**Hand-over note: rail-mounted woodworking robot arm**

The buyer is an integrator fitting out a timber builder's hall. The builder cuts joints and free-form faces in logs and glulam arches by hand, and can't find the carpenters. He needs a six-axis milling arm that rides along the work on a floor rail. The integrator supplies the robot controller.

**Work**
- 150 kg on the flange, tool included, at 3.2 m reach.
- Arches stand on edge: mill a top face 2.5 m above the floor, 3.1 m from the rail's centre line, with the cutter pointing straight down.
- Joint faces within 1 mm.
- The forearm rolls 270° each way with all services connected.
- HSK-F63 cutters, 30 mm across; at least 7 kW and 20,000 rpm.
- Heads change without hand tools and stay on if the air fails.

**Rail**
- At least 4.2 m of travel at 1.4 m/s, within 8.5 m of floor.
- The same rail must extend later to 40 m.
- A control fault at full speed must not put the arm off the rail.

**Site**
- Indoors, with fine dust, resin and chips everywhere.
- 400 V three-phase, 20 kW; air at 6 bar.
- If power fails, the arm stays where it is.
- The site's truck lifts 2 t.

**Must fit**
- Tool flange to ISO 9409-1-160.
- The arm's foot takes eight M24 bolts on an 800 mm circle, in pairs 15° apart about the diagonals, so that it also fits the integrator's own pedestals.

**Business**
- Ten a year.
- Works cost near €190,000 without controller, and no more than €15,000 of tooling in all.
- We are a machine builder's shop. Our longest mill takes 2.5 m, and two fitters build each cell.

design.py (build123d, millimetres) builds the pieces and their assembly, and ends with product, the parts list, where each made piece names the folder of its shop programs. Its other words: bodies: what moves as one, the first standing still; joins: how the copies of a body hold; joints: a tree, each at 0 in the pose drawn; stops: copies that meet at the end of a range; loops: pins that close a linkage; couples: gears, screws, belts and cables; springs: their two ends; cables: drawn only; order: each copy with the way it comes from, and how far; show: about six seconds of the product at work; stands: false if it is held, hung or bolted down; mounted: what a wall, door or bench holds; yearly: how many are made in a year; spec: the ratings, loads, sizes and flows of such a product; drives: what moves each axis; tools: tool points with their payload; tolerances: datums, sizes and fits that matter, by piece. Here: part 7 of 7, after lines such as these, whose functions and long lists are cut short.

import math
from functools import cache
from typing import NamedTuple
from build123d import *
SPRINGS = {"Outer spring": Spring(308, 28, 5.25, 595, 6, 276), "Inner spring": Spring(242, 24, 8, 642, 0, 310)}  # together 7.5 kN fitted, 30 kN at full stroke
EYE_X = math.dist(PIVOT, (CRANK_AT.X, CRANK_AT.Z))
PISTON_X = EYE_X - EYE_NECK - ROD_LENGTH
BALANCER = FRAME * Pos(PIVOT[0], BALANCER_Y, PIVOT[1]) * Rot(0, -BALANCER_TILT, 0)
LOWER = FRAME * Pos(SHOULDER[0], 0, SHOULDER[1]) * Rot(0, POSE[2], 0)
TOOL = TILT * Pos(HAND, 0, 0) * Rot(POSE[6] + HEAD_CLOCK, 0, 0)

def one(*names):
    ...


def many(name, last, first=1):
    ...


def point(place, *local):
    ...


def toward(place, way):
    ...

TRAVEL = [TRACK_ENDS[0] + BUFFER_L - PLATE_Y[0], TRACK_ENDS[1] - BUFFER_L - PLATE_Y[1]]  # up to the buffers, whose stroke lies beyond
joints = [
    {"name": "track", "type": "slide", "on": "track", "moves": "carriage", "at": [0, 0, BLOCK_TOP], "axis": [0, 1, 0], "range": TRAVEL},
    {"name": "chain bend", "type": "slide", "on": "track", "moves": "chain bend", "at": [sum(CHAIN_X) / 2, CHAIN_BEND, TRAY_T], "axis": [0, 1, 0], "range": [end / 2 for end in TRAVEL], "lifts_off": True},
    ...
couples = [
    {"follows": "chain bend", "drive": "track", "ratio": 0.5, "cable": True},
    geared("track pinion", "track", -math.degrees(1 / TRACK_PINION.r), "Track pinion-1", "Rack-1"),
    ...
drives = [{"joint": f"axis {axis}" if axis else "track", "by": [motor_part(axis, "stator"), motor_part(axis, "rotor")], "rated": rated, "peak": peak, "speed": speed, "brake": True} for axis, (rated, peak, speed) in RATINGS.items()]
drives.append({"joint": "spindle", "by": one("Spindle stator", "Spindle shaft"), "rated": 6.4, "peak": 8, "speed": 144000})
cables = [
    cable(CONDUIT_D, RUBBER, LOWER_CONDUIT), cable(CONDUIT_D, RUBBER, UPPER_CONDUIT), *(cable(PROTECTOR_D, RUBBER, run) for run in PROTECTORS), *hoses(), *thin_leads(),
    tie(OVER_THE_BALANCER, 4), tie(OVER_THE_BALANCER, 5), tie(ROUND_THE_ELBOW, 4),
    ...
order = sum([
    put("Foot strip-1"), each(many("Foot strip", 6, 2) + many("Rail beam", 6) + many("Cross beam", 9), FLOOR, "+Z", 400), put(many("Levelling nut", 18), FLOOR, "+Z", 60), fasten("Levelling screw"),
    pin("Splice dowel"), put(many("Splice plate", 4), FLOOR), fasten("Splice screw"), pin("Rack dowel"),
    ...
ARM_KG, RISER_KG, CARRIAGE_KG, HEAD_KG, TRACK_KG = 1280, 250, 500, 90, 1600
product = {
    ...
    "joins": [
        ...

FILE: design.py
        *([*one(a, b), "press"] for a, b in (("Harness sleeve", "Base"), ("Sleeve seal", "Turning frame"), ("Eye bearing", "Rod eye"), ("Crank pin", "Lower arm"),
                                             ("Front bearing cone", "Forearm tube"), ("Front bearing cup", "Elbow housing"), ("Rear bearing cup", "Elbow housing"), ("Front seal", "Elbow housing"), ("Rear seal", "Gear cover"),
                                             ("Support outer ring", "Tilt body"), ("Flange dowel", "Tool flange"), ("Stop pin", "Turning frame"), ("Shoulder stop pin", "Lower arm"), ("Rod wiper", "Rod guide"))),
        *([*one(a, b), "press"] for a, b in (("Track pinion", "Track gearbox output"), ("Roll pinion", "Roll gearbox output"), ("Roll wheel", "Forearm tube"))),  # splines, tight on the flanks
        ["Tilt wheel-1", "Reducer 5 input-1", "press"],  # keyed, and shrunk on warm
        ["Tube liner-1", "Forearm tube-1", "glue"],
        *([copy, pin, "press"] for copy, pin in zip(many("Buffer ring", 4), many("Elbow stop pin", 2) + 2 * one("Shoulder stop pin"))),
        *([copy, "Wrist conduit clamp-1", "clamp"] for copy in many("Conduit sleeve", 2)), ["Cable star-1", "Conduit clamp-5", "clamp"], ["Wrist grommet-1", "Wrist housing-1", "press"],
        ["Tool holder-1", "Spindle shaft-1", "press"], ["Cutter-1", "Tool holder-1", "press"],  # a hollow taper that the drawbar draws tight, and a shrink fit
    ],
    "tolerances": {"together": [["Cradle", "Turning frame"]]},
    "joints": joints,
    "stops": [{"joint": "track", "at": end, "between": ["Carriage plate-1", f"Track buffer-{k}"]} for end, k in zip(TRAVEL, (1, 3))],  # those of axes 1 to 3 lie past the controller's ranges
    "loops": [{"between": ["balancer rod", "lower arm"], "at": point(BALANCER, EYE_X, 0, 0), "axis": toward(LOWER, "+Y")}],
    "couples": couples,
    "springs": [{"copy": f"{name}-1", "from": ["balancer", point(BALANCER, s.floor, 0, 0)], "to": ["balancer rod", point(BALANCER, PISTON_X + s.step, 0, 0)]} for name, s in SPRINGS.items()],
    "drives": drives,
    "tools": [{"on": "Tool flange-1", "at": point(TOOL), "payload_kg": 150}],  # the flange's rating, of which the milling head that is drawn takes 90 kg
    # Rails. The robot controller stands in a cabinet of its own and is left out; its lines plug into the feed box at the chain's fixed end.
    #   400 V 3~ from its seven servo drives: 67 A peak to axis 2, 58 A to the track and axes 1 and 3, 25 A to axes 4 and 5, 13 A to axis 6.
    #     The power connector gives axes 1 to 3 nine contacts of 70 A, axes 4 to 6 nine of 40 A, and the brakes an insert of their own; the track's lead comes straight from the chain.
    #   24 V 8 A from its brake output: through the release buttons on the base, then by two cores of each motor's power lead.
    #   24 V 0.5 A and RS-485 (signal socket) to the measurement board, which reads the six resolvers and goes on counting their turns on its cell.
    #     The track's resolver goes to its drive, and the limit sensor, on which the track is also homed, to the controller's safety inputs.
    #   400 V 3~ 32 A (mains socket): emergency-off switch, circuit breaker, safety contactor, spindle inverter (20 A peak), head lines (cabinet's outlet, hybrid cable, base's socket, hose pack), changer, spindle and its fan.
    #   24 V 20 A from the supply unit, which is fed ahead of the contactor: safety relay, coils, hour meter, filter fan, and by the head lines the lock valve and the junction box, which serves the scanner and both air valves.
    #   Field bus from the controller (control socket): spindle inverter, head lines, the changer's module, which works the lock valve, and the junction box.
    #   Stop circuit, two channels (control socket): the stop buttons of pendant and fence, the gates and the door's emergency-off switch lie in series. Any of them drops the controller's drive contactors and the safety relay,
    #     which has the inverter brake the spindle, and after 3 s opens its safe-torque-off inputs and the safety contactor.
    #   Earth: from the mains socket to studs on the cabinet and its door, from the power connector to its plate, the base and the turning frame, and by a core of its lead to each motor, the link it is screwed to, and the spindle.
    #   Air at 6 bar: inlet on the base, blue hose, the changer's robot half and its lock valve; from the tool half one valve for the spindle's tool release and one for its sealing air.
    "cables": cables,
    "order": order,
    "show": [
        {"move": {"axis 2": -8, "axis 3": -22, "axis 5": -25, "spindle": 720}, "seconds": 1},
        {"move": {"track": 2400, "axis 1": -30, "axis 4": 55, "axis 6": -55, "spindle": 1800}, "seconds": 2},
        {"move": {"axis 1": 0, "axis 2": 28, "axis 3": -12, "axis 4": 0, "axis 5": 15, "axis 6": 0, "spindle": 3600}, "seconds": 1},
        {"move": {"track": 0, "spindle": 7200}, "seconds": 2, "steady": True},
        {"move": {"axis 2": 0, "axis 3": 0, "axis 5": 0, "spindle": 7920}, "seconds": 1},
    ],
    "stands": False,
    "mounted": many("Foot strip", 6) + many("Chain tray", 3),  # the trays are drilled and pinned to the hall's floor on site
    "spec": {"grams": 1000 * (ARM_KG + RISER_KG + CARRIAGE_KG + HEAD_KG + TRACK_KG), "volts": 400, "watts": 20000, "mates": [["Tool flange-1", "PCD 160"], ["Base-1", "PCD 800"]]},
}
